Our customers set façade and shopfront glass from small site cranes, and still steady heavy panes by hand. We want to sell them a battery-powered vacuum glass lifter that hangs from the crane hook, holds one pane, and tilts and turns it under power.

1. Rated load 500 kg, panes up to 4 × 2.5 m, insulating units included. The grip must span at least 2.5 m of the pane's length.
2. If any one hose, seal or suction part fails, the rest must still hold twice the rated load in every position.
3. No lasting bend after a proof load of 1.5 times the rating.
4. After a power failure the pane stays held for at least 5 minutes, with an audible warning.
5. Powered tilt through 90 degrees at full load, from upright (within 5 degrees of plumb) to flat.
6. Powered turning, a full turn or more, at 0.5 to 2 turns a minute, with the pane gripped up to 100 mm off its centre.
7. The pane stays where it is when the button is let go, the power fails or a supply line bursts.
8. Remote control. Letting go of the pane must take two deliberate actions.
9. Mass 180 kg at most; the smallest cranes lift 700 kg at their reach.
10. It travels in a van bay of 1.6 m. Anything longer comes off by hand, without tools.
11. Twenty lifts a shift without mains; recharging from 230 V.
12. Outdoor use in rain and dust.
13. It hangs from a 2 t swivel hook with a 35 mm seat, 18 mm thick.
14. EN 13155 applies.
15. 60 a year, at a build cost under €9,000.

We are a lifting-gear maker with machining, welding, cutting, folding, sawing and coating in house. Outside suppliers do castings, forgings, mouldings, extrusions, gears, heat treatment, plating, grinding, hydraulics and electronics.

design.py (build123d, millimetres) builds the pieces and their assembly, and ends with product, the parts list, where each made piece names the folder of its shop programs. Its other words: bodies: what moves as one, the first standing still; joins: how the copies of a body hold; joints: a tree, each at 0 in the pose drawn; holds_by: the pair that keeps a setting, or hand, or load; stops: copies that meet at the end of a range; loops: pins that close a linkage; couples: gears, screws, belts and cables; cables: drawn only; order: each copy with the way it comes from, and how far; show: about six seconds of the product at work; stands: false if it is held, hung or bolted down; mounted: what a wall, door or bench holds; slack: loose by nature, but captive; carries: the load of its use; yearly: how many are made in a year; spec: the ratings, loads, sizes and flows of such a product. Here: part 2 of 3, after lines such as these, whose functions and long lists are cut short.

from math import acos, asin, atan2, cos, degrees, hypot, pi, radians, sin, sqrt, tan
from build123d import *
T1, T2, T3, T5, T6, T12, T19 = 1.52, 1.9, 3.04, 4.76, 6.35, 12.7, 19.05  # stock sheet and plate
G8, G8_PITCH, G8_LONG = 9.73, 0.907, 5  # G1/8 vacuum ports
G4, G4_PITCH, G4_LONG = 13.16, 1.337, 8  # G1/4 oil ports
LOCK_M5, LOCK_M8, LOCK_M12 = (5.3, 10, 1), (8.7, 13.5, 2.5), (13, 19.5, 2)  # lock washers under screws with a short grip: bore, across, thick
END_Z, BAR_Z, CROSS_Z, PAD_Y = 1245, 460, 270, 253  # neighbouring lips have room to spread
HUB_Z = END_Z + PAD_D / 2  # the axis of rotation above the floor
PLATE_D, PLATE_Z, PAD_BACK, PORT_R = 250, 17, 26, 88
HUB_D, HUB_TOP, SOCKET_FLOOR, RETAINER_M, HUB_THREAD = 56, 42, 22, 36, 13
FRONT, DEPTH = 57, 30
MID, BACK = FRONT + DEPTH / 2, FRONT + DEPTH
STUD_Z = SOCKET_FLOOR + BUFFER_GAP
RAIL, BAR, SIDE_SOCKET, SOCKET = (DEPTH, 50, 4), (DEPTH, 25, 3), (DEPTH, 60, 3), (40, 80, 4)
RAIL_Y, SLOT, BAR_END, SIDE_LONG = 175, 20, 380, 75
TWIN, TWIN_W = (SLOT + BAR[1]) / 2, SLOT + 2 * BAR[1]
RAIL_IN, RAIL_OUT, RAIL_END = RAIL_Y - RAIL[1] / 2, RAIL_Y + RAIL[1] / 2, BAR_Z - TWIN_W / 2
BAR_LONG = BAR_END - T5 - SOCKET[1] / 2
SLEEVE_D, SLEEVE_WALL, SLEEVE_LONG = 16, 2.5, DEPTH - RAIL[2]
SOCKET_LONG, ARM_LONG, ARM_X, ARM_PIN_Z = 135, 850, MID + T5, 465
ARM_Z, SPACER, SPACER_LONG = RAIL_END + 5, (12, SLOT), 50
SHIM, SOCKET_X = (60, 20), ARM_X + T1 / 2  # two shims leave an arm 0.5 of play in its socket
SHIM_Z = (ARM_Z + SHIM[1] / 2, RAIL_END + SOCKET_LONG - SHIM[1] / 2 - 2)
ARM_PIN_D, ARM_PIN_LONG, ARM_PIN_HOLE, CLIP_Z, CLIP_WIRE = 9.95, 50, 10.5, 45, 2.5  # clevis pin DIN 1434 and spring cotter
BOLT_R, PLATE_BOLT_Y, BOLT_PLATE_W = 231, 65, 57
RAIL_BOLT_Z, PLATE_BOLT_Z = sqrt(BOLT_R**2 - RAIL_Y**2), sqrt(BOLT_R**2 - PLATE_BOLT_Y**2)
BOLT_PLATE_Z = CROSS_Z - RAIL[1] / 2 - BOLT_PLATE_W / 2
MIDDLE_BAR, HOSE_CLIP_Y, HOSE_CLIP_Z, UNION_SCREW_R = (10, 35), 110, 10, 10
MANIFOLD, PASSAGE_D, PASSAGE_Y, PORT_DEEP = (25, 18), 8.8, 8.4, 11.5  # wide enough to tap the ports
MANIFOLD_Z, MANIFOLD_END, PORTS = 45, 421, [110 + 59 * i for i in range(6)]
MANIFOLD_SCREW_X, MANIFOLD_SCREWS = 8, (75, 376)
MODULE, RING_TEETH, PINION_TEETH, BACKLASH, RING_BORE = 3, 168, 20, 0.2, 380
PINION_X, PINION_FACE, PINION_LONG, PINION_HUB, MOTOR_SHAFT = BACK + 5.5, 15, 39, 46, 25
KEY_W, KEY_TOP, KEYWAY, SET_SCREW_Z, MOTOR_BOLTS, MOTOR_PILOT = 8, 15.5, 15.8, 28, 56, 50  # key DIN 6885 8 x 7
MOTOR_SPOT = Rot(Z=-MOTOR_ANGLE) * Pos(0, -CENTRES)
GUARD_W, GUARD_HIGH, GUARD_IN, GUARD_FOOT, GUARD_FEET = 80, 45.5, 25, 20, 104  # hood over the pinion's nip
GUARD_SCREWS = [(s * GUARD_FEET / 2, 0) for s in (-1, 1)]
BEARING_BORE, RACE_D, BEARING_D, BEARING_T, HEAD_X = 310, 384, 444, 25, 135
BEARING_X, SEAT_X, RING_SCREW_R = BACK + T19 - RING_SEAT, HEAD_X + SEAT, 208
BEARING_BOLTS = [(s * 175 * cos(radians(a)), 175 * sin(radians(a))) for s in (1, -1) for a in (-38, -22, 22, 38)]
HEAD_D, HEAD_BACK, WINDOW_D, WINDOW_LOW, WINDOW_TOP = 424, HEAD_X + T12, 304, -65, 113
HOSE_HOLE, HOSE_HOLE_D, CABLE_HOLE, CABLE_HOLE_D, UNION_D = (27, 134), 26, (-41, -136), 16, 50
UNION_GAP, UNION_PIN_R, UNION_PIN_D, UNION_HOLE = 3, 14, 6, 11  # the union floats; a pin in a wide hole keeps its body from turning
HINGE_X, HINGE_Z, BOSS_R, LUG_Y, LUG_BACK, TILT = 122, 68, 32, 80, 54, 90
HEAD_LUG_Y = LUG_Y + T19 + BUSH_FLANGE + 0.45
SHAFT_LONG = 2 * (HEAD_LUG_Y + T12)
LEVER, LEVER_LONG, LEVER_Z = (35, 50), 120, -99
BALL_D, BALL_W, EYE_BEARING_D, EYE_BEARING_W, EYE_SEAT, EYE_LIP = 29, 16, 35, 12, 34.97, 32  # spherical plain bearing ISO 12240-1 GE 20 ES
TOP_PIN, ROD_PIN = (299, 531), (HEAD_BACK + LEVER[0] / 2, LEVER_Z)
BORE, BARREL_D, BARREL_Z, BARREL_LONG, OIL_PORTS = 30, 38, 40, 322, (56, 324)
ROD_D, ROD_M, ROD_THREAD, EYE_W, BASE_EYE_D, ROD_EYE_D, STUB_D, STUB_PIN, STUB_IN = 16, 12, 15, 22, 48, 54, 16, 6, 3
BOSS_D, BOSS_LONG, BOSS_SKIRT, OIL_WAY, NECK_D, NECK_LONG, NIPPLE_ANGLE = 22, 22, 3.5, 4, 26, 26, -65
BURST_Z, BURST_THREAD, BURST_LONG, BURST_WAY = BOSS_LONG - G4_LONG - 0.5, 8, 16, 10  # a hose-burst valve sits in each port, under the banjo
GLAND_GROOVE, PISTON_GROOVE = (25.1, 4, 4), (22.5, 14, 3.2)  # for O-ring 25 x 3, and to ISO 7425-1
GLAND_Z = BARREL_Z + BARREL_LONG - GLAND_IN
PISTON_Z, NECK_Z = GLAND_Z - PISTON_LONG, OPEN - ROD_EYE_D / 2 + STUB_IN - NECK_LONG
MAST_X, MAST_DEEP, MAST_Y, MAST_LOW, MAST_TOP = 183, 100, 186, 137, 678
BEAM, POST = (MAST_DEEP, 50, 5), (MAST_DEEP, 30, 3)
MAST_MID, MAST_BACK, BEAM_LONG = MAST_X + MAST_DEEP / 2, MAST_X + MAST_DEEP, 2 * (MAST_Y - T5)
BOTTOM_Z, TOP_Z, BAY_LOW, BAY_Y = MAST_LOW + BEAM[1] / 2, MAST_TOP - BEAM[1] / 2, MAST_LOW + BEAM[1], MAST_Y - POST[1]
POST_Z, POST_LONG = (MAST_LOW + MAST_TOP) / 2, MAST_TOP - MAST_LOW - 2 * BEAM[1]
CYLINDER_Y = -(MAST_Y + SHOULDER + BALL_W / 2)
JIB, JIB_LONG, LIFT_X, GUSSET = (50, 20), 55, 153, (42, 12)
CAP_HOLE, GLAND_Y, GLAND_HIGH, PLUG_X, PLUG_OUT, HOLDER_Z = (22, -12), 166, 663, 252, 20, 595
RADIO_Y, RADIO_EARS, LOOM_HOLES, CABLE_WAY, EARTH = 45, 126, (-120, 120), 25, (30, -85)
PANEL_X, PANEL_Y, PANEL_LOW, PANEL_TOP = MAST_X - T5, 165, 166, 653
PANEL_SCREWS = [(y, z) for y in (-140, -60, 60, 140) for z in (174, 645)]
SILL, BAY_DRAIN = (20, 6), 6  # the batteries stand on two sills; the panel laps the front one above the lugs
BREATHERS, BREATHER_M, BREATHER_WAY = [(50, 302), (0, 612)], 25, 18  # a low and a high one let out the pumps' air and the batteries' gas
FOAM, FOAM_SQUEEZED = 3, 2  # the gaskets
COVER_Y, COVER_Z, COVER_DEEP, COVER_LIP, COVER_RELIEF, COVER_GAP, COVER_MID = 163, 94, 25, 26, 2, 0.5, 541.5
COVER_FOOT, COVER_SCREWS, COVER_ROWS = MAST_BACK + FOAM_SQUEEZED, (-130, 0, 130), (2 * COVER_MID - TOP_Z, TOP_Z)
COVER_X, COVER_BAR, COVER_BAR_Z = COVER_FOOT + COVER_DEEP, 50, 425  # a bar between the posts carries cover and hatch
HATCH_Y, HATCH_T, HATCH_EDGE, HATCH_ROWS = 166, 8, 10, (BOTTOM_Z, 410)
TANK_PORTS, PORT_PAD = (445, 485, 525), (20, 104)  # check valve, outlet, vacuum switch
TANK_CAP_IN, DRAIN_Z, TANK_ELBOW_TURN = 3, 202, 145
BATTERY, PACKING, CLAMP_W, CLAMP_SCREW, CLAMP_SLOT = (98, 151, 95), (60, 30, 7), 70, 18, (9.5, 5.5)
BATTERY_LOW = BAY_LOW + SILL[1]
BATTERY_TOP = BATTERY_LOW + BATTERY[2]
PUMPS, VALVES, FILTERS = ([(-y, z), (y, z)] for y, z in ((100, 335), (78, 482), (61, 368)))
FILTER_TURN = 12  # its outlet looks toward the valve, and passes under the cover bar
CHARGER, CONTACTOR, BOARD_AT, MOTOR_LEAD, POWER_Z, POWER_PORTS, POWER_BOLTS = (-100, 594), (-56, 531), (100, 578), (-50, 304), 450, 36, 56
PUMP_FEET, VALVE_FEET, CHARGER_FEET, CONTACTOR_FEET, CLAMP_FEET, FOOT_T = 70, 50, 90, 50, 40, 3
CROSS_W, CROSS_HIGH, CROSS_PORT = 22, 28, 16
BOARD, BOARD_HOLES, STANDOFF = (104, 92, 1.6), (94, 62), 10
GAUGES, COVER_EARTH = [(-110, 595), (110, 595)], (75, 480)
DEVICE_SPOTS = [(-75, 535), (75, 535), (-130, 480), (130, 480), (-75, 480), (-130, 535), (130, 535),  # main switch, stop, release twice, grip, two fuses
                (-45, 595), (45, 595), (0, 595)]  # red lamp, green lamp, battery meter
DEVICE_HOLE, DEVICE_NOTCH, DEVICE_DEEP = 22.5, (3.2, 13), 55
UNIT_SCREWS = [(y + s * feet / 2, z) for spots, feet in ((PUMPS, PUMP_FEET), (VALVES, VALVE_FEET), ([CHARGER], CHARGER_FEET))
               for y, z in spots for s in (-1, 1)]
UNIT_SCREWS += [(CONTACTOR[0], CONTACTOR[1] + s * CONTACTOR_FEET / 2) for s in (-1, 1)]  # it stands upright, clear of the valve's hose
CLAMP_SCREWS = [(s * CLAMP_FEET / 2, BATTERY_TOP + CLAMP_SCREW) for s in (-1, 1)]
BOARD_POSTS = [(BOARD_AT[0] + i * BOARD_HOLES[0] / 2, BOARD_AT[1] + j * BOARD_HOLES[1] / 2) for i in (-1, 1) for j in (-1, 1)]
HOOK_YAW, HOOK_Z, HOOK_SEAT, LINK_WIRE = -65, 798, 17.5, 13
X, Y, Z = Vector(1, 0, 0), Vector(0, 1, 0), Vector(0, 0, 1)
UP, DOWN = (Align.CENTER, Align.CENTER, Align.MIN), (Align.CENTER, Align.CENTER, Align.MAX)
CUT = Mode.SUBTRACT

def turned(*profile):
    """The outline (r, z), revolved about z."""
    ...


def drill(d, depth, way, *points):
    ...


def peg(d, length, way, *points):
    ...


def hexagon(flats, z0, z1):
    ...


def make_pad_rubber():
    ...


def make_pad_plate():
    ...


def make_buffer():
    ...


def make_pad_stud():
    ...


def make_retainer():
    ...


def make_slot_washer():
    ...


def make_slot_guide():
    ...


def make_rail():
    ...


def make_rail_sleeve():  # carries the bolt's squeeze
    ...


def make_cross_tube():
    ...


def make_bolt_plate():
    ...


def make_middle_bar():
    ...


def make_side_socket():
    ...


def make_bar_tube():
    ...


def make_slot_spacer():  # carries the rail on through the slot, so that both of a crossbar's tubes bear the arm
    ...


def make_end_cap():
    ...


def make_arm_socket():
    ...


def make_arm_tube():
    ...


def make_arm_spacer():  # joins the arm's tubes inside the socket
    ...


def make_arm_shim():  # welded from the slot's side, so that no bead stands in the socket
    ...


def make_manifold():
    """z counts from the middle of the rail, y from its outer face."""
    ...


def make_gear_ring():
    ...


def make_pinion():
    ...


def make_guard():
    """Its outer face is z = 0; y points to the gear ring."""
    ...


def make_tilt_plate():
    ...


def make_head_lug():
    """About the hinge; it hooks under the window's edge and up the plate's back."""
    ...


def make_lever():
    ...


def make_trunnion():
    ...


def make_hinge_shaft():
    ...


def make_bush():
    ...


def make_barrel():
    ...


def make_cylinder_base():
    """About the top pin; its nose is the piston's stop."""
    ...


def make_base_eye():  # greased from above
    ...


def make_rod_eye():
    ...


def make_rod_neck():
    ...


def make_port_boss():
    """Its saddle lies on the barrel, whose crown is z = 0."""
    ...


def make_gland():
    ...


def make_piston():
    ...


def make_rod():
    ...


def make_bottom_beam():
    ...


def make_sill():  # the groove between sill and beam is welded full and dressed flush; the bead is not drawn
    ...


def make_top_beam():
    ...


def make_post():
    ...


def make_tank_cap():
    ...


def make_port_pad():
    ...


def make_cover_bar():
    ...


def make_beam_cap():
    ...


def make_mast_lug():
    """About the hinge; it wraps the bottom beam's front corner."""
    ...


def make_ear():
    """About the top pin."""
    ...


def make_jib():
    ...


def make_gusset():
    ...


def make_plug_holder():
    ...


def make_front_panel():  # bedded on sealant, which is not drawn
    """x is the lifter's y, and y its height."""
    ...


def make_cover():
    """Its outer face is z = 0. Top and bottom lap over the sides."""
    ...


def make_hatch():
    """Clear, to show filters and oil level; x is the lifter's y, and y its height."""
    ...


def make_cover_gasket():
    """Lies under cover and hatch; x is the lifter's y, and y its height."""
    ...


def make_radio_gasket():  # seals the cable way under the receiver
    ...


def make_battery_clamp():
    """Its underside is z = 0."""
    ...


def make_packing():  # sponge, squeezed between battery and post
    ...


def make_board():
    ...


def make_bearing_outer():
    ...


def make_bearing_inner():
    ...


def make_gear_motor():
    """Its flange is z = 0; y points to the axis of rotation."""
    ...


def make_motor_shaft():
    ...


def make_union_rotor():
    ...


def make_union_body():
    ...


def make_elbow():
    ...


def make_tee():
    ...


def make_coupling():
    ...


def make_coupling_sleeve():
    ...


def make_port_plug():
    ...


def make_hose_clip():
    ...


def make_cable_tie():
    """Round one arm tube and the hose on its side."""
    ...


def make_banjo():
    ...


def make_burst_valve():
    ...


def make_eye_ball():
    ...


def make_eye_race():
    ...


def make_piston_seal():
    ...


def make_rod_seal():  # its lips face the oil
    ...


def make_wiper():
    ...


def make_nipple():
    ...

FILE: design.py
def foot(spread, wide):
    with BuildPart() as p:
        Box(spread + 14, wide, FOOT_T, align=UP)
        with GridLocations(spread, 0, 2, 1):
            Hole(5.5 / 2)
    return p.part


def make_pump():
    with BuildPart() as p:
        add(foot(PUMP_FEET, 40))
        Box(50, 50, 55, align=UP)
        peg(52, 16, Z, (0, 0, 55))
        peg(44, 65, Y, (0, 25, 28))
        peg(8, 80, Y, (0, -40, 63))
    return p.part

def make_valve():
    with BuildPart() as p:
        add(foot(VALVE_FEET, 24))
        Box(32, 32, 26, align=UP)
        peg(30, 36, Z, (0, 0, 26))
        peg(8, 56, Y, (0, -28, 14))
        peg(10, 20, X, (0, 0, 20))  # vent with silencer
    return p.part


def make_cross():
    """Leads the pads' line through the panel, and taps it for alarm switch and gauge."""
    with BuildPart() as p:
        Box(CROSS_W, CROSS_W, CROSS_HIGH, align=UP)
        peg(G8, 6, -Z, (0, 0, 0))
        peg(8, 18, -Z, (0, 0, 0))
        peg(8, 25, -Y, (0, 0, CROSS_PORT))
        Hole(5 / 2)
        drill(5, 40, Y, (0, -25, CROSS_PORT))
        drill(G8, G8_LONG + 1, -Z, (0, 0, CROSS_HIGH))
        drill(G8, G8_LONG + 1, -Y, (0, CROSS_W / 2, CROSS_PORT))
    return p.part


def make_filter():
    with BuildPart() as p:
        add(turned((0, -G8_LONG), (G8 / 2, -G8_LONG), (G8 / 2, 0), (15, 0), (15, 18), (14, 18), (14, 46), (10, 50), (0, 50)))
        peg(8, 28, Y, (0, 0, 9))
        drill(5, G8_LONG + 11, Z, (0, 0, -G8_LONG))
        drill(5, 28, Y, (0, 0, 9))
    return p.part


def make_contactor():
    with BuildPart() as p:
        add(foot(CONTACTOR_FEET, 24))
        Box(32, 32, 40, align=UP)
    return p.part


def make_check_valve():
    return turned((2.5, -G8_LONG), (G8 / 2, -G8_LONG), (G8 / 2, 0), (8, 0), (8, 22), (4, 22), (4, 32), (2.5, 32))


def make_vacuum_switch():
    return turned((0, -G8_LONG), (G8 / 2, -G8_LONG), (G8 / 2, 0), (8, 0), (8, 6), (14, 6), (14, 38), (0, 38))


def make_power_unit():
    with BuildPart() as p:
        Box(84, 70, 84, align=UP)
        peg(76, 115, Y, (0, 35, 42))
        peg(80, 95, -Y, (0, -35, 42))
        ports = [(0, s * POWER_PORTS / 2) for s in (-1, 1)]
        peg(22, 6, -Z, *ports)
        drill(G4, 14, Z, *[(*port, -6) for port in ports])
        drill(8, 16, Z, *[(s * POWER_BOLTS / 2, 0, 0) for s in (-1, 1)])
    return p.part


def make_battery():
    with BuildPart() as p:
        Box(*BATTERY, align=UP)
        fillet(p.edges().filter_by(Axis.X).group_by(Axis.Z)[-1], 2)
        chamfer(p.edges().filter_by(Axis.Y).group_by(Axis.Z)[-1], 1.5)
        with Locations((0, -60, BATTERY[2])), GridLocations(60, 0, 2, 1):
            Box(6.3, 0.8, 8, align=UP)
    return p.part


def make_alarm_battery():
    """A 9 V block in its holder; it feeds the alarm when the main supply fails."""
    return Box(54, 30, 20, align=UP)


def make_charger():
    with BuildPart() as p:
        add(foot(CHARGER_FEET, 40))
        Box(74, 60, 38, align=UP)
    return p.part


def make_gauge():
    return turned((0, -24), (4, -24), (4, -14), (5, -14), (5, 0), (25, 0), (25, 22), (23, 22), (23, 20), (0, 20))


def make_device(d, high, deep=DEVICE_DEEP):
    """A one-piece 22 mm panel device with a head of this size."""
    return turned((0, -deep), (10, -deep), (10, -14), (11, -14), (11, 0), (15, 0), (15, 6), (d / 2, 8), (d / 2, high - 2), (d / 2 - 3, high), (0, high))


def make_ring(bore, d, high):
    return turned((bore / 2, 0), (d / 2, 0), (d / 2, high), (bore / 2, high))


def make_radio():
    with BuildPart() as p:
        Box(108, 72, 56, align=UP)
        chamfer(p.edges().filter_by(Axis.Z), 7)
        add(foot(RADIO_EARS, 24))
    return p.part


def make_radio_lid():
    with BuildPart() as p:
        Box(112, 76, 12, align=UP)
        Box(104, 68, 28, align=UP)
        chamfer(p.edges().filter_by(Axis.Z), 7)
    return p.part


def make_aerial():
    return turned((0, 0), (4, 0), (4, 10), (5.5, 10), (4.5, 54), (6, 56), (6, 70), (4, 72), (0, 72))


def make_sounder():
    """About its fixing screw."""
    with BuildPart() as p:
        with Locations((8, -22)):
            Box(60, 60, 58, align=UP)
        fillet(p.edges().filter_by(Axis.Z), 5)
        peg(15, 22, -Y, (24, -52, 42))
        drill(9, 55, -Z, (0, 0, 58))
        Hole(4.5 / 2)
    return p.part


def make_elbow_gland():
    with BuildPart() as p:
        peg(12, 6, -Z, (0, 0, 0))
        peg(15, 17, Z, (0, 0, 0))
        peg(17, 20, X, (4, 0, 10))
        drill(7, 20, Z, (0, 0, -6))
        drill(7, 24, -X, (24, 0, 10))
    return p.part


def make_breather():
    """The mouth of its cowl looks along x."""
    with BuildPart() as p:
        peg(BREATHER_M, 6, -Z, (0, 0, 0))
        peg(32, 26, Z, (0, 0, 0))
        peg(22, 26, X, (0, 0, 13))
        drill(BREATHER_WAY, 29, Z, (0, 0, -6))
        drill(BREATHER_WAY, 26, -X, (26, 0, 13))
    return p.part


def make_mains_plug():
    """Hangs by the collar of its cord sleeve; pins, earth strips and earth socket to CEE 7/7."""
    with BuildPart() as p:
        add(turned((0, 4), (7, 4), (7, 0), (5, 0), (5, -6), (11, -38), (18, -44), (18, -66), (0, -66)))
        peg(4.8, 19, -Z, *[(s * 9.5, 0, -66) for s in (-1, 1)])
        drill(5.5, 18, Z, (0, -10, -66))
        with Locations((0, 0, -66)), GridLocations(0, 36, 1, 2):
            Box(4, 4, 16, align=UP, mode=CUT)
    return p.part


def make_swivel():
    with BuildPart() as p:
        add(hexagon(30, 0, 8))
        peg(32, 18, Z, (0, 0, 8))
        peg(16, JIB[1], -Z, (0, 0, 0))
    return p.part


def make_link():
    """The swivel's head and oval link, which lies in the hook."""
    top = HOOK_Z - HOOK_SEAT + LINK_WIRE / 2 - MAST_TOP
    with BuildPart() as p:
        with BuildSketch(Plane.YZ, mode=Mode.PRIVATE) as oval, Locations((0, top - 34)):
            SlotOverall(68, 34, rotation=90)
        path = oval.sketch.wire()
        with BuildSketch(Plane(path @ 0, z_dir=path % 0)):
            Circle(LINK_WIRE / 2)
        sweep(path=path)
        add(turned((0, 26), (15, 26), (15, 42), (10, 50), (0, 50)))
    return p.part

def make_hook():  # hook and bail in one
    """About the middle of its seat, with the swivel bail."""
    bow = [(165, 4), (200, 8), (235, 11), (270, 14), (315, 15), (0, 15), (35, 13)]
    with BuildPart() as p:
        for angle, deep in bow:
            out = X.rotate(Axis.Y, -angle)
            with BuildSketch(Plane(out * (HOOK_SEAT + deep), x_dir=out, z_dir=out.rotate(Axis.Y, -90))):
                Ellipse(deep, min(9, 0.85 * deep))
        for x, z, lean, r in ((11, 36, -35, 10.5), (0, 54, 0, 9.5)):
            with BuildSketch(Plane((x, 0, z), x_dir=X.rotate(Axis.Y, lean), z_dir=Z.rotate(Axis.Y, lean))):
                Ellipse(r, 8.5)
        loft()
        add(turned((0, 52), (10, 52), (10, 60), (22, 70), (22, 78), (9, 78), (9, 81), (13, 81), (13, 98), (0, 98)))
        with BuildLine(Plane.XZ) as bail:
            FilletPolyline((-12, 70), (-27, 76), (-31, 142), (31, 142), (27, 76), (12, 70), radius=9)
        with BuildSketch(Plane(bail.line @ 0, z_dir=bail.line % 0)):
            Circle(6)
        sweep(path=bail.wire())
        with Locations((-12, 0, 48)):
            Box(14, 10, 10)
    return p.part


def make_latch():
    with BuildPart() as p:
        with BuildSketch(Plane.XZ):
            Polygon((-21, 53), (-23, 11), (-15, 11), (-12, 53), align=None)
        extrude(amount=6.5, both=True)
        with Locations((-9, 0, 30)):
            Box(20, 10, 60, mode=CUT)
    return p.part

def make_sling():  # only its lower end
    """A round sling, doubled and choked on the bail."""
    with BuildPart() as p:
        for z, wide, thick in ((130, 38, 13), (146, 40, 16), (160, 27, 15), (176, 21, 14)):
            with BuildSketch(Plane.XY.offset(z)):
                Ellipse(wide, thick)
        loft()
        for s in (-1, 1):
            for z, x, wide in ((172, 7, 10), (330, 13, 15), (500, 15, 16), (760, 15, 16)):
                with BuildSketch(Plane.XY.offset(z)), Locations((s * x, s * 2)):
                    Ellipse(wide, 9)
            loft()
        add(make_hook(), mode=CUT)
    return p.part


def make_screw(d, length, head_d, head_h, head="socket"):
    with BuildPart() as p:
        if head == "hex":
            add(hexagon(head_d, 0, head_h))
        else:
            top = 0.2 if head == "button" else 0.45
            add(turned((0, 0), (head_d / 2, 0), (head_d / 2, head_h * (0.3 if head == "button" else 0.9)), (head_d * top, head_h), (0, head_h)))
            add(hexagon(0.6 * d, head_h / 2, head_h), mode=CUT)
        peg(d, length, -Z, (0, 0, 0))
    return p.part


def make_arm_pin():
    r = ARM_PIN_D / 2
    with BuildPart() as p:
        add(turned((0, -3), (7, -3), (7, 0), (r, 0), (r, ARM_PIN_LONG - 1.5), (r - 1, ARM_PIN_LONG), (0, ARM_PIN_LONG)))
        drill(3.2, 2 * r, X, (-r, 0, CLIP_Z))
    return p.part


def make_clip():
    """Its straight leg lies along x in the pin; the other springs over it."""
    with BuildPart() as p:
        with BuildLine() as wire:
            FilletPolyline((15, 0), (-36, 0), (-36, 14), (-22, 14), (-8, 3.2), (0, 6.8), (8, 3.2), (15, 7), radius=4)
        with BuildSketch(Plane(wire.line @ 0, z_dir=wire.line % 0)):
            Circle(CLIP_WIRE / 2)
        sweep(path=wire.wire())
    return p.part


def make_grommet(hole, wall):
    r = hole / 2
    return turned((r - 3, -wall - 2), (r + 0.5, -wall - 2), (r + 1.2, -wall), (r, -wall), (r, 0), (r + 2, 0), (r + 2, 2), (r - 3, 2))


# ---- Where the copies stand

def at(x, y, z):
    return Vector(x, y, HUB_Z + z)


def on(x, y, z, way=Z, along=X):
    return Location(Plane(at(x, y, z), x_dir=along, z_dir=way))


def rear(x, y, z):
    return on(x, y, z, X, Y)


def front(x, y, z):
    return on(x, y, z, -X, -Y)


def near(x, y, z):
    return on(x, y, z, -Y)


def far(x, y, z):
    return on(x, y, z, Y, -X)


def face(point, way, along=None):
    return Location(Plane(point, x_dir=along, z_dir=way))


SIDES, FLIP = (-1, 1), Rot(180, 0, 0)
# y, z, the turn of its groove and the middle of the tube that carries it; black circuit first, then blue
# Each circuit has two pads on either side of the axis: its centre pad lies opposite its end pad
PAD_SPOTS = [(0, END_Z, 225, ARM_X), (-PAD_Y, BAR_Z, 240, MID), (0, -CROSS_Z, 230, MID), (PAD_Y, -BAR_Z, 45, MID),
             (0, -END_Z, 135, ARM_X), (-PAD_Y, -BAR_Z, 135, MID), (0, CROSS_Z, 135, MID), (PAD_Y, BAR_Z, 315, MID)]
PADS = [rear(0, y, z) * Rot(Z=turn) for y, z, turn, _ in PAD_SPOTS]
ELBOW_TURNS = (0, 0, 100, 0, 155, 0, -105, 0)  # each elbow is swivelled toward its hose
PAD_ELBOWS = [pad * Pos(PORT_R, 0, PAD_BACK) * Rot(Z=turn) for pad, turn in zip(PADS, ELBOW_TURNS)]
SLOT_PADS = [(y, z, x + DEPTH / 2) for y, z, _, x in PAD_SPOTS if abs(z) != CROSS_Z]
ENDS = [on(0, 0, 0), on(0, 0, 0) * FLIP]  # the frame's upper and lower half
ARM_PINS = [end * face((SOCKET_X - SOCKET[0] / 2, s * TWIN, ARM_PIN_Z), X, Z) for end in ENDS for s in SIDES]
RAIL_BOLTS = [(i * RAIL_Y, j * RAIL_BOLT_Z) for i in SIDES for j in SIDES]
PLATE_BOLTS = [(i * PLATE_BOLT_Y, j * PLATE_BOLT_Z) for i in SIDES for j in SIDES]
# upper near, lower far (black); lower near, upper far (blue)
MANIFOLDS = [on(MID, 0, 0) * Rot(*turn) * Pos(0, -RAIL_OUT) for turn in ((0, 0, 0), (180, 0, 0), (0, 180, 0), (0, 0, 180))]
OUTLETS = [[m * face((0, -MANIFOLD[1], z), -Y, -Z) for z in PORTS] for m in MANIFOLDS]
COUPLED = [(0, 4), (0, 1), (1, 5), (1, 1), (2, 4), (2, 1), (3, 5), (3, 1)]  # manifold and port of each pad
COUPLINGS = [OUTLETS[m][k] for m, k in COUPLED]
BLANKED = [OUTLETS[m][k] for m in range(4) for k in range(1, 6) if (m, k) not in COUPLED]
END_PLUGS = [m * face((0, -PASSAGE_Y, z), way) for m in MANIFOLDS for z, way in ((MANIFOLD_Z, -Z), (MANIFOLD_END, Z))]
UNION_X = FRONT + MIDDLE_BAR[0]
UNION, UNION_TEES = rear(HEAD_X - UNION_GAP, 0, 0), [on(UNION_X + 10, 0, s * 20, s * Z, Y) for s in SIDES]
HOSE_CLIPS = [on(FRONT, j * HOSE_CLIP_Y, i * HOSE_CLIP_Z, -X, i * Z) for i in SIDES for j in SIDES]
HOSE_CLIPS.append(on(MAST_MID + CAP_HOLE[0], -MAST_Y, TOP_Z + CAP_HOLE[1], -Y))
TIES = (690, 1020, -645, -1110)
MOTOR = rear(HEAD_BACK, 0, 0) * MOTOR_SPOT
PINION, GUARD = MOTOR * Pos(0, 0, PINION_X - HEAD_BACK) * Rot(Z=180 / PINION_TEETH), MOTOR * Pos(0, 0, -T12 - GUARD_HIGH) * Rot(Y=180)
ALONG = Vector(ROD_PIN[0] - TOP_PIN[0], 0, ROD_PIN[1] - TOP_PIN[1]).normalized()
CYLINDER = on(TOP_PIN[0], CYLINDER_Y, TOP_PIN[1], ALONG, -Y.cross(ALONG))
BASE_EYE, ROD_EYE = on(TOP_PIN[0], CYLINDER_Y, TOP_PIN[1], -Y, ALONG), on(ROD_PIN[0], CYLINDER_Y, ROD_PIN[1], -Y, -ALONG)
NIPPLES = [ROD_EYE * Rot(Z=NIPPLE_ANGLE) * face((ROD_EYE_D / 2, 0, 0), X), BASE_EYE * face((-BASE_EYE_D / 2, 0, 0), -X),
           *[on(HINGE_X, s * (LUG_Y + T19 / 2), HINGE_Z - BOSS_R, -Z) for s in SIDES]]
BOSSES = [CYLINDER * face((BARREL_D / 2, 0, z), X, way) for z, way in zip(OIL_PORTS, (Z, -Z))]
BANJOS = [boss * Pos(0, 0, BOSS_LONG) for boss in BOSSES] + [front(MAST_X - 6, 0, POWER_Z - s * POWER_PORTS / 2) for s in SIDES]
PIN_ENDS = [near(x, CYLINDER_Y - BALL_W / 2, z) for x, z in (TOP_PIN, ROD_PIN)] + [near(HINGE_X, -SHAFT_LONG / 2, HINGE_Z), far(HINGE_X, SHAFT_LONG / 2, HINGE_Z)]
WASHERS = PIN_ENDS + [front(FRONT, *spot) for spot in RAIL_BOLTS] + [front(BACK - T6, *spot) for spot in PLATE_BOLTS]
TANKS = [[on(MAST_MID, s * (BAY_Y - T6), z, -s * Y, -X) for z in TANK_PORTS] for s in SIDES]
TANK_ELBOWS = [tank[1] * Rot(Z=-s * TANK_ELBOW_TURN) for s, tank in zip(SIDES, TANKS)]
CONTACTOR_PLACE = rear(MAST_X, *CONTACTOR) * Rot(Z=90)
CROSSES = [rear(MAST_X, *spot) for spot in FILTERS]
FILTER_PLACES = [cross * Pos(0, 0, CROSS_HIGH) * Rot(Z=-s * FILTER_TURN) for s, cross in zip(SIDES, CROSSES)]
ALARM_SWITCHES = [cross * face((0, CROSS_W / 2, CROSS_PORT), Y, X) for cross in CROSSES]
BATTERIES = [on(MAST_X + BATTERY[0] / 2, s * BATTERY[1] / 2, BATTERY_LOW, Z, -s * X) for s in SIDES]
DEVICES = [rear(COVER_X, *spot) for spot in DEVICE_SPOTS]
EARTHS = [on(MAST_MID + EARTH[0], EARTH[1], MAST_TOP - BEAM[1], -Z), front(COVER_X - T2, *COVER_EARTH)]
GLANDS = [on(MAST_X, s * GLAND_Y, GLAND_HIGH, -X, s * Y) for s in SIDES] + [on(PANEL_X, *MOTOR_LEAD, -X, -Z)]
RADIO, SOUNDER = on(MAST_MID, RADIO_Y, MAST_TOP + FOAM_SQUEEZED, Z, Y), far(MAST_MID - CAP_HOLE[0], MAST_Y, TOP_Z + CAP_HOLE[1])
PLUG, HOOK = on(PLUG_X, -MAST_Y - PLUG_OUT, HOLDER_Z + T3), on(LIFT_X, 0, HOOK_Z) * Rot(Z=HOOK_YAW)
CENTRE_SEATS, POWER_SEATS = [rear(FRONT + RAIL[2], 0, s * CROSS_Z) for s in SIDES], [front(PANEL_X, s * POWER_BOLTS / 2, POWER_Z) for s in SIDES]
UNIT_SEATS, CLAMP_SEATS = [rear(MAST_X + FOOT_T, *spot) for spot in UNIT_SCREWS], [rear(MAST_X + T2, *spot) for spot in CLAMP_SCREWS]
GUARD_SEATS, COVER_SEATS = [GUARD * Pos(*spot, T2 - GUARD_HIGH) for spot in GUARD_SCREWS], [rear(COVER_FOOT + T2, y, z) for y in COVER_SCREWS for z in COVER_ROWS]
BOARD_PLACE = rear(PANEL_X + STANDOFF, *BOARD_AT)
TERMINALS, TERMINAL_Y = [8.4 * k for k in range(-5, 6)], -40

if __name__ == "__main__":
    rubber, plate, buffer, stud, retainer, slot_washer = make_pad_rubber(), make_pad_plate(), make_buffer(), make_pad_stud(), make_retainer(), make_slot_washer()
    guide, rail, sleeve, cross_tube, bolt_plate, side_socket = make_slot_guide(), make_rail(), make_rail_sleeve(), make_cross_tube(), make_bolt_plate(), make_side_socket()
    bar_tube, end_cap, arm_socket, arm_tube, arm_pin, manifold = make_bar_tube(), make_end_cap(), make_arm_socket(), make_arm_tube(), make_arm_pin(), make_manifold()
    arm_spacer, head_lug, mast_lug, trunnion, bush, boss = make_arm_spacer(), make_head_lug(), make_mast_lug(), make_trunnion(), make_bush(), make_port_boss()
    post, beam_cap, gusset, elbow, tee, banjo, slot_spacer = make_post(), make_beam_cap(), make_gusset(), make_elbow(), make_tee(), make_banjo(), make_slot_spacer()
    coupling, coupling_sleeve, port_plug, hose_clip, tie, clip = make_coupling(), make_coupling_sleeve(), make_port_plug(), make_hose_clip(), make_cable_tie(), make_clip()
    pump, valve, air_filter, check_valve, vacuum_switch = make_pump(), make_valve(), make_filter(), make_check_valve(), make_vacuum_switch()
    battery, packing, gauge, button, elbow_gland = make_battery(), make_packing(), make_gauge(), make_device(24, 14), make_elbow_gland()
    end_plug, washer, lock_washer, standoff = Cylinder(G8 / 2, G8_LONG, align=DOWN), make_ring(10.5, 30, 2.5), make_ring(*LOCK_M5), make_ring(3, 4.2, STANDOFF)
    ring_nut, gauge_nut, beam_grommet, hatch_washer = make_ring(22, 29, 6), hexagon(16, 0, 5) - Cylinder(5, 20), make_grommet(CABLE_WAY, BEAM[2]), make_ring(5.3, 15, 1.2)
    sill, breather, unit_lock, pad_lock = make_sill(), make_breather(), make_ring(*LOCK_M8), make_ring(*LOCK_M12)
    shim, tank_cap, port_pad, cross, nipple, burst_valve = make_arm_shim(), make_tank_cap(), make_port_pad(), make_cross(), make_nipple(), make_burst_valve()
    eye_race, eye_ball, lamp, fuse_holder, hatch_screw = make_eye_race(), make_eye_ball(), make_device(28, 18, 36), make_device(22, 26), make_screw(5, 16, 9.5, 2.75, "button")
    pad_bolt, bearing_bolt, pin_screw = make_screw(12, 60, 18, 7.5, "hex"), make_screw(10, 35, 16, 6.4, "hex"), make_screw(10, 16, 16, 6.4, "hex")
    motor_bolt, power_bolt = make_screw(8, 25, 13, 5.3, "hex"), make_screw(8, 20, 13, 5.3, "hex")
    rail_bolt, plate_bolt, union_screw = make_screw(10, 50, 17.5, 5.5, "button"), make_screw(10, 25, 17.5, 5.5, "button"), make_screw(5, 20, 9.5, 2.75, "button")
    unit_screw, panel_screw, clip_screw = make_screw(5, 8, 9.5, 2.75, "button"), make_screw(5, 10, 9.5, 2.75, "button"), make_screw(4, 8, 7.6, 2.2, "button")
    centre_screw, ring_screw, manifold_screw, board_screw = make_screw(12, 30, 18, 12), make_screw(8, 30, 13, 8), make_screw(4, 25, 7, 4), make_screw(3, 8, 5.5, 3)
    assembly = Compound(children=[
        near(MAST_MID, 0, BOTTOM_Z) * make_bottom_beam(),  # Bottom beam-1
        near(MAST_MID, 0, TOP_Z) * make_top_beam(),  # Top beam-1
        *[on(MAST_MID, s * (MAST_Y - POST[1] / 2), POST_Z, Z, -s * X) * post for s in SIDES],  # Post
        *[on(MAST_MID, s * (MAST_Y - POST[1] / 2), POST_Z + k * (POST_LONG / 2 - TANK_CAP_IN), -k * Z) * tank_cap for s in SIDES for k in SIDES],  # Tank cap
        *[tank[1] * Pos(0, 0, -T6) * port_pad for tank in TANKS],  # Port pad
        rear(MAST_BACK - T6, 0, COVER_BAR_Z) * make_cover_bar(),  # Cover bar-1
        *[near(MAST_MID + s * (MAST_DEEP - SILL[0]) / 2, 0, BAY_LOW + SILL[1] / 2) * sill for s in SIDES],  # Sill
        *[side(MAST_MID, s * BEAM_LONG / 2, z) * beam_cap for s, side in zip(SIDES, (near, far)) for z in (TOP_Z, BOTTOM_Z)],  # Beam cap
        *[near(HINGE_X, y, HINGE_Z) * mast_lug for y in (-LUG_Y, LUG_Y + T19)],  # Mast lug
        near(TOP_PIN[0], T19 - MAST_Y, TOP_PIN[1]) * make_ear(),  # Cylinder ear-1
        rear(MAST_X - JIB_LONG / 2, 0, MAST_TOP - JIB[1] / 2) * make_jib(),  # Jib-1
        *[near(MAST_X, y, MAST_TOP - JIB[1]) * gusset for y in (T6 + 4 - JIB[0] / 2, JIB[0] / 2 - 4)],  # Gusset
        on(PLUG_X, -MAST_Y, HOLDER_Z) * make_plug_holder(),  # Plug holder-1
        *[near(x, -MAST_Y, z) * trunnion for x, z in (TOP_PIN, ROD_PIN)],  # Trunnion
        rear(PANEL_X, 0, 0) * make_front_panel(),  # Front panel-1
        rear(COVER_X, 0, COVER_MID) * make_cover(),  # Cover-1

        rear(COVER_FOOT, 0, 0) * make_hatch(),  # Hatch-1
        rear(MAST_BACK, 0, 0) * make_cover_gasket(),  # Cover gasket-1
        RADIO * Pos(0, 0, -FOAM_SQUEEZED) * make_radio_gasket(),  # Radio gasket-1
        on(MAST_X, 0, BATTERY_TOP) * make_battery_clamp(),  # Battery clamp-1
        *[on(MAST_MID, s * BAY_Y, BAY_LOW + 50, -s * Y) * packing for s in SIDES],  # Battery packing
        BOARD_PLACE * make_board(),  # Control board-1
        rear(HEAD_X, 0, 0) * make_tilt_plate(),  # Tilt plate-1
        *[near(HINGE_X, y, HINGE_Z) * head_lug for y in (-HEAD_LUG_Y, HEAD_LUG_Y + T12)],  # Head lug

        near(ROD_PIN[0], LEVER_LONG / 2 - MAST_Y, LEVER_Z) * make_lever(),  # Lever-1
        near(HINGE_X, 0, HINGE_Z) * make_hinge_shaft(),  # Hinge shaft-1
        *[on(HINGE_X, s * (LUG_Y + T19), HINGE_Z, -s * Y, -Z) * bush for s in SIDES],  # Bush
        CYLINDER * Pos(0, 0, BARREL_Z) * make_barrel(),  # Barrel-1
        CYLINDER * make_cylinder_base(),  # Cylinder base-1
        BASE_EYE * make_base_eye(),  # Base eye-1
        *[place * boss for place in BOSSES],  # Port boss
        CYLINDER * Pos(0, 0, GLAND_Z) * make_gland(),  # Gland-1
        CYLINDER * Pos(0, 0, PISTON_Z) * make_piston(),  # Piston-1
        CYLINDER * Pos(0, 0, GLAND_Z) * make_rod(),  # Rod-1
        CYLINDER * Pos(0, 0, NECK_Z) * make_rod_neck(),  # Rod neck-1
        ROD_EYE * make_rod_eye(),  # Rod eye-1
        rear(BACK, 0, 0) * make_gear_ring(),  # Gear ring-1
        PINION * make_pinion(),  # Pinion-1
        GUARD * make_guard(),  # Pinion guard-1
        *[end * Pos(MID, -RAIL_Y) * rail for end in ENDS],  # Rail
        *[rear(BACK - SLEEVE_LONG / 2, *spot) * sleeve for spot in RAIL_BOLTS],  # Rail sleeve
        *[end * face((MID, 0, CROSS_Z), -Y, X) * cross_tube for end in ENDS],  # Cross tube
        *[end * face((BACK - T6, 0, BOLT_PLATE_Z), X, Y) * bolt_plate for end in ENDS],  # Bolt plate
        near(FRONT + MIDDLE_BAR[0] / 2, 0, 0) * make_middle_bar(),  # Middle bar-1
        *[on(MID, s * (RAIL_OUT + SIDE_LONG / 2), 0, s * Y) * side_socket for s in SIDES],  # Side socket
        *[end * Pos(SOCKET_X, 0, RAIL_END + SOCKET_LONG / 2) * arm_socket for end in ENDS],  # Arm socket
        *[end * face((MID, s * (SOCKET[1] + BAR_LONG) / 2, BAR_Z + k * TWIN), Y, X) * bar_tube for k in SIDES for end in ENDS for s in SIDES],  # Bar tube
        *[end * Pos(MID, s * RAIL_Y, BAR_Z) * slot_spacer for end in ENDS for s in SIDES],  # Slot spacer
        *[end * face((MID, s * (BAR_END - T5), BAR_Z), s * Y, X) * end_cap for end in ENDS for s in SIDES],  # End cap
        *[end * Pos(ARM_X, 0, ARM_Z + ARM_LONG) * end_cap for end in ENDS],  # End cap
        *[end * Pos(ARM_X, 0, ARM_Z + 2 * SPACER_LONG) * arm_spacer for end in ENDS],  # Arm spacer
        *[end * Pos(ARM_X, s * TWIN, ARM_Z + ARM_LONG / 2) * arm_tube for end in ENDS for s in SIDES],  # Arm tube
        *[end * face((ARM_X + DEPTH / 2, 0, z), X, Y) * shim for end in ENDS for z in SHIM_Z],  # Arm shim
        *[place * arm_pin for place in ARM_PINS],  # Arm pin
        *[place * manifold for place in MANIFOLDS],  # Manifold
        *[pad * rubber for pad in PADS],  # Pad rubber
        *[pad * plate for pad in PADS],  # Pad plate
        *[pad * Pos(0, 0, SOCKET_FLOOR) * buffer for pad in PADS],  # Buffer
        *[pad * Pos(0, 0, STUD_Z) * stud for pad in PADS],  # Pad stud
        *[pad * Pos(0, 0, HUB_TOP) * retainer for pad in PADS],  # Retainer
        *[pad * Pos(0, 0, FRONT - T5) * slot_washer for pad in PADS],  # Slot washer
        *[rear(x, y, z) * slot_washer for y, z, x in SLOT_PADS],  # Slot washer
        *[rear(FRONT, 0, s * END_Z) * slot_washer for s in SIDES],  # Slot washer
        *[rear(x - DEPTH, y, z) * guide for y, z, x in SLOT_PADS],  # Slot guide
        rear(BEARING_X, 0, 0) * make_bearing_outer(),  # Bearing outer ring-1
        rear(SEAT_X - BEARING_T, 0, 0) * make_bearing_inner(),  # Bearing inner ring-1
        *[place * eye_race for place in (BASE_EYE, ROD_EYE)],  # Eye bearing race
        *[place * eye_ball for place in (BASE_EYE, ROD_EYE)],  # Eye bearing ball
        MOTOR * make_gear_motor(),  # Gear motor-1
        PINION * make_motor_shaft(),  # Gear motor shaft-1
        PINION * face((KEY_TOP + 8, 0, SET_SCREW_Z), X) * Cylinder(3, 8, align=DOWN),  # Set screw-1
        rear(UNION_X, 0, 0) * make_union_rotor(),  # Union rotor-1
        UNION * make_union_body(),  # Union body-1
        *[place * elbow for place in PAD_ELBOWS + [ports[0] for ports in OUTLETS] + TANK_ELBOWS],  # Elbow
        *[place * tee for place in UNION_TEES],  # Tee
        *[place * coupling for place in COUPLINGS],  # Coupling
        *[place * coupling_sleeve for place in COUPLINGS[:4]],  # Black coupling sleeve
        *[place * coupling_sleeve for place in COUPLINGS[4:]],  # Blue coupling sleeve
        *[place * port_plug for place in BLANKED],  # Port plug
        *[place * end_plug for place in END_PLUGS],  # End plug
        *[on(MAST_MID, s * BAY_Y, DRAIN_Z, -s * Y) * end_plug for s in SIDES],  # Drain plug
        *[place * hose_clip for place in HOSE_CLIPS],  # Hose clip
        *[on(ARM_X, -TWIN, z) * tie for z in TIES],  # Cable tie
        *[place * banjo for place in BANJOS],  # Banjo
        *[place * Pos(0, 0, BURST_Z) * burst_valve for place in BOSSES],  # Burst valve
        *[place * nipple for place in NIPPLES],  # Grease nipple
        CYLINDER * Pos(0, 0, PISTON_Z) * make_piston_seal(),  # Piston seal-1
        CYLINDER * Pos(0, 0, GLAND_Z + GLAND_GROOVE[1] + GLAND_GROOVE[2] / 2) * Torus(14, 1.5),  # Gland seal-1
        CYLINDER * Pos(0, 0, GLAND_Z) * make_rod_seal(),  # Rod seal-1
        CYLINDER * Pos(0, 0, GLAND_Z) * make_wiper(),  # Wiper-1
        rear(MAST_X, 0, POWER_Z) * make_power_unit(),  # Power unit-1
        *[rear(MAST_X, *spot) * pump for spot in PUMPS],  # Vacuum pump
        *[rear(MAST_X, *spot) * valve for spot in VALVES],  # Solenoid valve
        *[place * cross for place in CROSSES],  # Cross fitting
        *[place * air_filter for place in FILTER_PLACES],  # Filter
        *[place * vacuum_switch for place in ALARM_SWITCHES],  # Alarm switch
        *[tank[0] * check_valve for tank in TANKS],  # Check valve
        *[tank[2] * vacuum_switch for tank in TANKS],  # Vacuum switch
        *[place * battery for place in BATTERIES],  # Battery
        BOARD_PLACE * Pos(0, 15, BOARD[2]) * make_alarm_battery(),  # Alarm battery-1
        rear(MAST_X, *CHARGER) * make_charger(),  # Charger-1
        CONTACTOR_PLACE * make_contactor(),  # Contactor-1
        *[rear(COVER_X, *spot) * gauge for spot in GAUGES],  # Gauge
        *[front(COVER_X - T2, *spot) * gauge_nut for spot in GAUGES],  # Gauge nut
        DEVICES[0] * make_device(26, 24),  # Main switch-1
        DEVICES[1] * make_device(40, 28),  # Emergency stop-1
        *[place * button for place in DEVICES[2:4]],  # Release button
        DEVICES[4] * button,  # Grip button-1
        DEVICES[5] * fuse_holder,  # Fuse holder-1
        DEVICES[6] * fuse_holder,  # Drive fuse holder-1
        DEVICES[7] * lamp,  # Warning lamp-1
        DEVICES[8] * lamp,  # Ready lamp-1
        DEVICES[9] * make_device(29, 12, 36),  # Battery meter-1
        *[place * Pos(0, 0, -T2) * FLIP * ring_nut for place in DEVICES],  # Ring nut
        *[on(MAST_MID, y, MAST_TOP - BEAM[1], -Z) * beam_grommet for y in (RADIO_Y, *LOOM_HOLES)],  # Beam grommet
        rear(HEAD_BACK, *HOSE_HOLE) * make_grommet(HOSE_HOLE_D, T12),  # Hose grommet-1
        rear(HEAD_BACK, *CABLE_HOLE) * make_grommet(CABLE_HOLE_D, T12),  # Lead grommet-1
        RADIO * make_radio(),  # Radio receiver-1
        RADIO * Pos(0, 0, 56) * make_radio_lid(),  # Radio lid-1
        RADIO * Pos(-40, 0, 84) * make_aerial(),  # Aerial-1
        SOUNDER * make_sounder(),  # Sounder-1
        *[place * elbow_gland for place in GLANDS],  # Cable gland
        *[on(PANEL_X, *spot, -X, -Z) * breather for spot in BREATHERS],  # Breather
        PLUG * make_mains_plug(),  # Mains plug-1
        on(LIFT_X, 0, MAST_TOP) * make_swivel(),  # Lifting point-1
        on(LIFT_X, 0, MAST_TOP) * Rot(Z=HOOK_YAW) * make_link(),  # Lifting link-1
        HOOK * make_hook(),  # Hook-1
        HOOK * make_latch(),  # Hook latch-1
        HOOK * make_sling(),  # Sling-1
        *[rear(x + T5, y, z) * pad_bolt for y, z, x in SLOT_PADS],  # Pad bolt
        *[place * pad_lock for place in CENTRE_SEATS],  # Lock washer M12
        *[place * Pos(0, 0, LOCK_M12[2]) * centre_screw for place in CENTRE_SEATS],  # Centre pad screw
        *[place * Pos(0, 0, CLIP_Z) * clip for place in ARM_PINS],  # Pin clip
        *[place * washer for place in WASHERS],  # Washer
        *[place * Pos(0, 0, 2.5) * pin_screw for place in WASHERS[:4]],  # Pin screw
        *[place * Pos(0, 0, 2.5) * rail_bolt for place in WASHERS[4:8]],  # Rail bolt
        *[place * Pos(0, 0, 2.5) * plate_bolt for place in WASHERS[8:]],  # Plate bolt
        *[rear(BEARING_X + BEARING_T - 9, 0, 0) * spot * ring_screw for spot in PolarLocations(RING_SCREW_R, 8, 22.5)],  # Ring screw
        *[front(SEAT_X - BEARING_T, *spot) * bearing_bolt for spot in BEARING_BOLTS],  # Bearing bolt
        *[MOTOR * spot * Pos(0, 0, -T12) * FLIP * motor_bolt for spot in GridLocations(MOTOR_BOLTS, MOTOR_BOLTS, 2, 2)],  # Motor bolt
        *[place * unit_lock for place in POWER_SEATS],  # Lock washer M8
        *[place * Pos(0, 0, LOCK_M8[2]) * power_bolt for place in POWER_SEATS],  # Power unit bolt
        *[front(FRONT, 0, 0) * spot * union_screw for spot in PolarLocations(UNION_SCREW_R, 3)],  # Union screw
        *[m * face((MANIFOLD_SCREW_X, -MANIFOLD[1], z), -Y) * manifold_screw for m in MANIFOLDS for z in MANIFOLD_SCREWS],  # Manifold screw

        *[place * Pos(0, 0, 1) * clip_screw for place in HOSE_CLIPS],  # Clip screw
        SOUNDER * Pos(0, 0, 3) * clip_screw,  # Clip screw
        *[front(PANEL_X, *spot) * panel_screw for spot in PANEL_SCREWS],  # Panel screw
        *[place * Pos(0, 0, LOCK_M5[2]) * unit_screw for place in UNIT_SEATS + CLAMP_SEATS],  # Unit screw
        *[RADIO * Pos(s * RADIO_EARS / 2, 0, FOOT_T) * panel_screw for s in SIDES],  # Radio screw
        *[place * lock_washer for place in CLAMP_SEATS + EARTHS + UNIT_SEATS + GUARD_SEATS + COVER_SEATS],  # Lock washer
        EARTHS[0] * Pos(0, 0, 1) * unit_screw,  # Earth screw-1
        rear(COVER_X, *COVER_EARTH) * panel_screw,  # Cover earth screw-1

        EARTHS[1] * Pos(0, 0, 1) * (hexagon(8, 0, 4.7) - Cylinder(2.5, 20)),  # Earth nut-1
        *[place * Pos(0, 0, LOCK_M5[2]) * panel_screw for place in GUARD_SEATS],  # Guard screw
        *[place * Pos(0, 0, LOCK_M5[2]) * panel_screw for place in COVER_SEATS],  # Cover screw
        *[rear(COVER_FOOT + HATCH_T, y, z) * hatch_washer for y in COVER_SCREWS for z in HATCH_ROWS],  # Hatch washer
        *[rear(COVER_FOOT + HATCH_T + 1.2, y, z) * hatch_screw for y in COVER_SCREWS for z in HATCH_ROWS],  # Hatch screw
        *[rear(PANEL_X, *spot) * standoff for spot in BOARD_POSTS],  # Standoff
        *[rear(PANEL_X + STANDOFF + BOARD[2], *spot) * board_screw for spot in BOARD_POSTS],  # Board screw
    ])


# ---- Hoses and wires: a stop is (body, point, the way out of a fitting)

def port(body, place, point, way):
    return body, (place * Pos(point)).position, (place * Pos(way)).position - place.position


def via(body, *points):
    return [(body, at(*point), None) for point in points]


def run(d, finish, *stops):
    ways = [stops[0][2], *[(c[1] - a[1]).normalized() if b[2] is None else b[2] for a, b, c in zip(stops, stops[1:], stops[2:])], -stops[-1][2]]
    return {"d": d, "finish": finish, "through": [[body, point, way] for (body, point, _), way in zip(stops, ways)]}


def bend(stop, aim, r):
    """The stops of an arc that turns a wire toward `aim`."""
    body, point, way = stop
    ahead = (aim - point).dot(way)
    off = aim - point - ahead * way
    side = off.normalized() if off.length > 1 else Z
    if (aim - point - r * side).length < r:  # too near to turn to: it takes a loop the other way
        side = -side
    across = off.dot(side) - r
    turn = (atan2(across, ahead) + asin(min(1, r / hypot(across, ahead)))) % (2 * pi)
    steps = round(turn / radians(30)) % 12
    return [stop, *[(body, point + r * (sin(t) * way + (1 - cos(t)) * side), cos(t) * way + sin(t) * side) for t in (turn * (k + 1) / steps for k in range(steps))]]


def loom(d, finish, a, b, *first, layer=True):
    """A wire inside the housing: each end rises to the free layer under the cover, in bends of about three diameters."""
    r = WIRE_BEND * d  # between its bends it lies straight
    ends = [[a, *first], [b]]
    for end in ends:
        _, point, way = end[-1]
        if layer and point.X < LOOM_X - 2 * r:
            if way.X < 0.5:
                end += bend(end.pop(), point + r * way + MAST_DEEP * X, r)
            end.append(("mast", Vector(LOOM_X - r, end[-1][1].Y, end[-1][1].Z), X))
    back = ends[1]
    for _ in range(4):
        out = bend(ends[0][-1], back[-1][1], r)
        back = bend(ends[1][-1], out[-1][1], r)
    return run(d, finish, *ends[0][:-1], *out, *[(body, point, -way) for body, point, way in reversed((ends[1][:-1] + back)[1:])], b)


def poles(place, point, way, gap=10):
    return [port("mast", place, Vector(point) + s * gap / 2 * X, way) for s in SIDES]


BLACK, BLUE, RED, GREEN = "black rubber", "#1596d8 plastic", "red plastic", "green plastic"
ARM_HOSE, LOOM_X, WIRE_BEND = (ARM_X - 6, -TWIN_W / 2 - 5), MAST_BACK - 12, 3.2
CENTRE_HOSE = [(81, 323, 389), (100, 324, 355), (111, 290, 338), (109, 199, 359), (97, 135, 372), (58, 94, 376), (42, 20, 375)]
WRAP = [(ARM_X + 35 * sin(radians(a)), -45 * cos(radians(a)), RAIL_END + SOCKET_LONG + 3 + a / 30) for a in range(60, 690, 30)]  # twice round the upper arm
PAD_HOSES = [
    [(70, -330, 340), (60, -354, 305), (50, -335, 261), (42, -269, 243), (40, -191, 268), (40, -140, 335), (42, -105, 420), (41, -78, 506), (71, -61, 560),
     *WRAP, (59, -38, 596), (70, -41, 620),
     *[(*ARM_HOSE, z) for z in (650, 700, 850, 1010, 1060)], (65, -46, 1094), (50, -87, 1128)],
    [(72, -346, 159), (68, -388, 175), (62, -385, 224), (55, -346, 267), (46, -306, 310)],
    [(x, y, -z) for x, y, z in CENTRE_HOSE],
    [(68, 361, -168), (60, 426, -197), (50, 444, -249), (44, 420, -296), (40, 363, -338)],
    [(68, -341, -348), (90, -364, -381), (104, -335, -414), (109, -254, -407), (104, -150, -395), (112, -80, -500), (107, 54, -570), (70, 84, -588), (37, 56, -610),
     (33, 7, -606), (44, -21, -600), (58, -37, -610), *[(*ARM_HOSE, -z) for z in (635, 660, 760, 900, 1030, 1095, 1118)],
     (61, -39, -1152), (53, -23, -1173), (45, 42, -1208), (37, 33, -1267), (38, -27, -1271)],  # it ends in a turn round the pad's hub
    [(72, -360, -167), (70, -432, -186), (65, -464, -230), (60, -436, -279), (52, -371, -316), (42, -340, -360)],
    CENTRE_HOSE,
    [(68, 387, 169), (60, 461, 204), (50, 467, 257), (44, 424, 303), (40, 363, 338)]]
HOSES = [run(10, BLACK if k < 4 else BLUE, port("frame", COUPLINGS[k], (0, 0, 70), Z), *via("frame", *points), port(f"pad {k + 1}" if k % 2 else "frame", PAD_ELBOWS[k], (26, 0, 14), X))
         for k, points in enumerate(PAD_HOSES)]
TILT_SLACK = [[(135, -44, 362), (124, 0, 350), (157, 85, 344), (171, 110, 293), (144, 61, 245)],
              [(133, 78, 372), (132, 118, 371), (159, 174, 335), (169, 174, 260), (137, 88, 246)]]
# The two hoses pass the tilt plate's grommet square and side by side, clear of the panel's edge: x, then y and z off the hole, and the way
GROMMET_HOSE = [((161, 1, 8), (-6, -1, -6)), ((142, 0, 0), (-1, 0, 0)), ((HEAD_X, 0, 0), (-1, 0, 0))]
# The hoses in the housing, on its far side: points, or points and ways. No bend is under R 25
VALVE_HOSE = [((213, 72, 421), (-12, 2, 18)), ((202, 76, 436), (-9, 4, 15))]
TANK_HOSE = [((212, 78, 538), (11, 0, 8)), ((268, 90, 545), (10, 8, -5)), ((279, 115, 527), (-2, 13, -10))]
PUMP_HOSE = [((236, 97, 438), (3, -11, -9)), ((240, 87, 421), (3, -3, -16)), ((245, 93, 396), (2, 9, -12))]
GAUGE_HOSE = [(218, 51, 307), (255, 32, 309), (272, 24, 347), (257, 48, 412), (247, 53, 498), (240, 64, 553), (252, 96, 585)]
for k, s, colour in ((0, -1, BLACK), (1, 1, BLUE)):
    clipped, feeds = s * (HOSE_CLIP_Z + 14.5), [port("frame", ports[0], (26, 0, 14), X) for ports in OUTLETS[2 * k:2 * k + 2]]
    pump_place, valve_place = rear(MAST_X, *PUMPS[k]), rear(MAST_X, *VALVES[k])
    outlet = port("mast", CROSSES[k], (0, 0, -18), -Z)
    to_valve, to_tank, to_pump = [[("mast", at(x, s * y, z), Vector(u, s * v, w).normalized()) for (x, y, z), (u, v, w) in hose] for hose in (VALVE_HOSE, TANK_HOSE, PUMP_HOSE)]
    HOSES += [
        run(10, colour, port("frame", UNION_TEES[k], (-28, 0, 8), -X), *via("frame", (54, -80, clipped), (FRONT - 6.2, -HOSE_CLIP_Y, clipped),
            (45 + 5 * s, -160, clipped), (45 + 6 * s, -200, -s * 8), (58, -230, -s * 52)), feeds[0]),
        run(10, colour, port("frame", UNION_TEES[k], (28, 0, 8), X), *via("frame", (54, 80, clipped), (FRONT - 6.2, HOSE_CLIP_Y, clipped),
            (50, 190, clipped), (52, 226, s * 42)), feeds[1]),
        run(10, BLACK, outlet, *via("mast", *TILT_SLACK[k]),
            *[("head", at(x, HOSE_HOLE[0] + 5 * s + y, HOSE_HOLE[1] + z), Vector(way).normalized()) for (x, y, z), way in GROMMET_HOSE],
            *via("head", (106, 22 + 6 * s, 117), (99 + 2 * s, 6 * s, 78)),
            port("head", UNION, (-12, 32, -34 + 13 * k), Y)),
        run(10, colour, port("mast", FILTER_PLACES[k], (0, 28, 9), Y), *to_valve, port("mast", valve_place, (0, -28, 14), -Y)),
        run(10, colour, port("mast", valve_place, (0, 28, 14), Y), *to_tank, port("mast", TANK_ELBOWS[k], (26, 0, 14), X)),
        run(10, colour, port("mast", CROSSES[k], (0, -25, CROSS_PORT), -Y), *via("mast", *[(x, s * y, z) for x, y, z in GAUGE_HOSE]),
            port("mast", rear(COVER_X, *GAUGES[k]), (0, 0, -24), -Z)),
        run(10, colour, port("mast", TANKS[k][0], (0, 0, 32), Z), *to_pump, port("mast", pump_place, (0, 40, 63), Y))]
OIL_HOSES = [[(311, -220, 382), (276, -240, 360), (211, -249, 355), (169, -235, 386), (163, -190, 445), (166, -120, 468)],
             [(294, -230, 309), (262, -248, 338), (202, -252, 341), (164, -230, 359), (156, -190, 394), (165, -120, 430)]]
HOSES += [run(12, BLACK, port("barrel", BANJOS[k], (56, 0, 9), X), *via("barrel", *points[:2]), *via("mast", *points[2:]), port("mast", BANJOS[k + 2], (56, 0, 9), X))
          for k, points in enumerate(OIL_HOSES)]
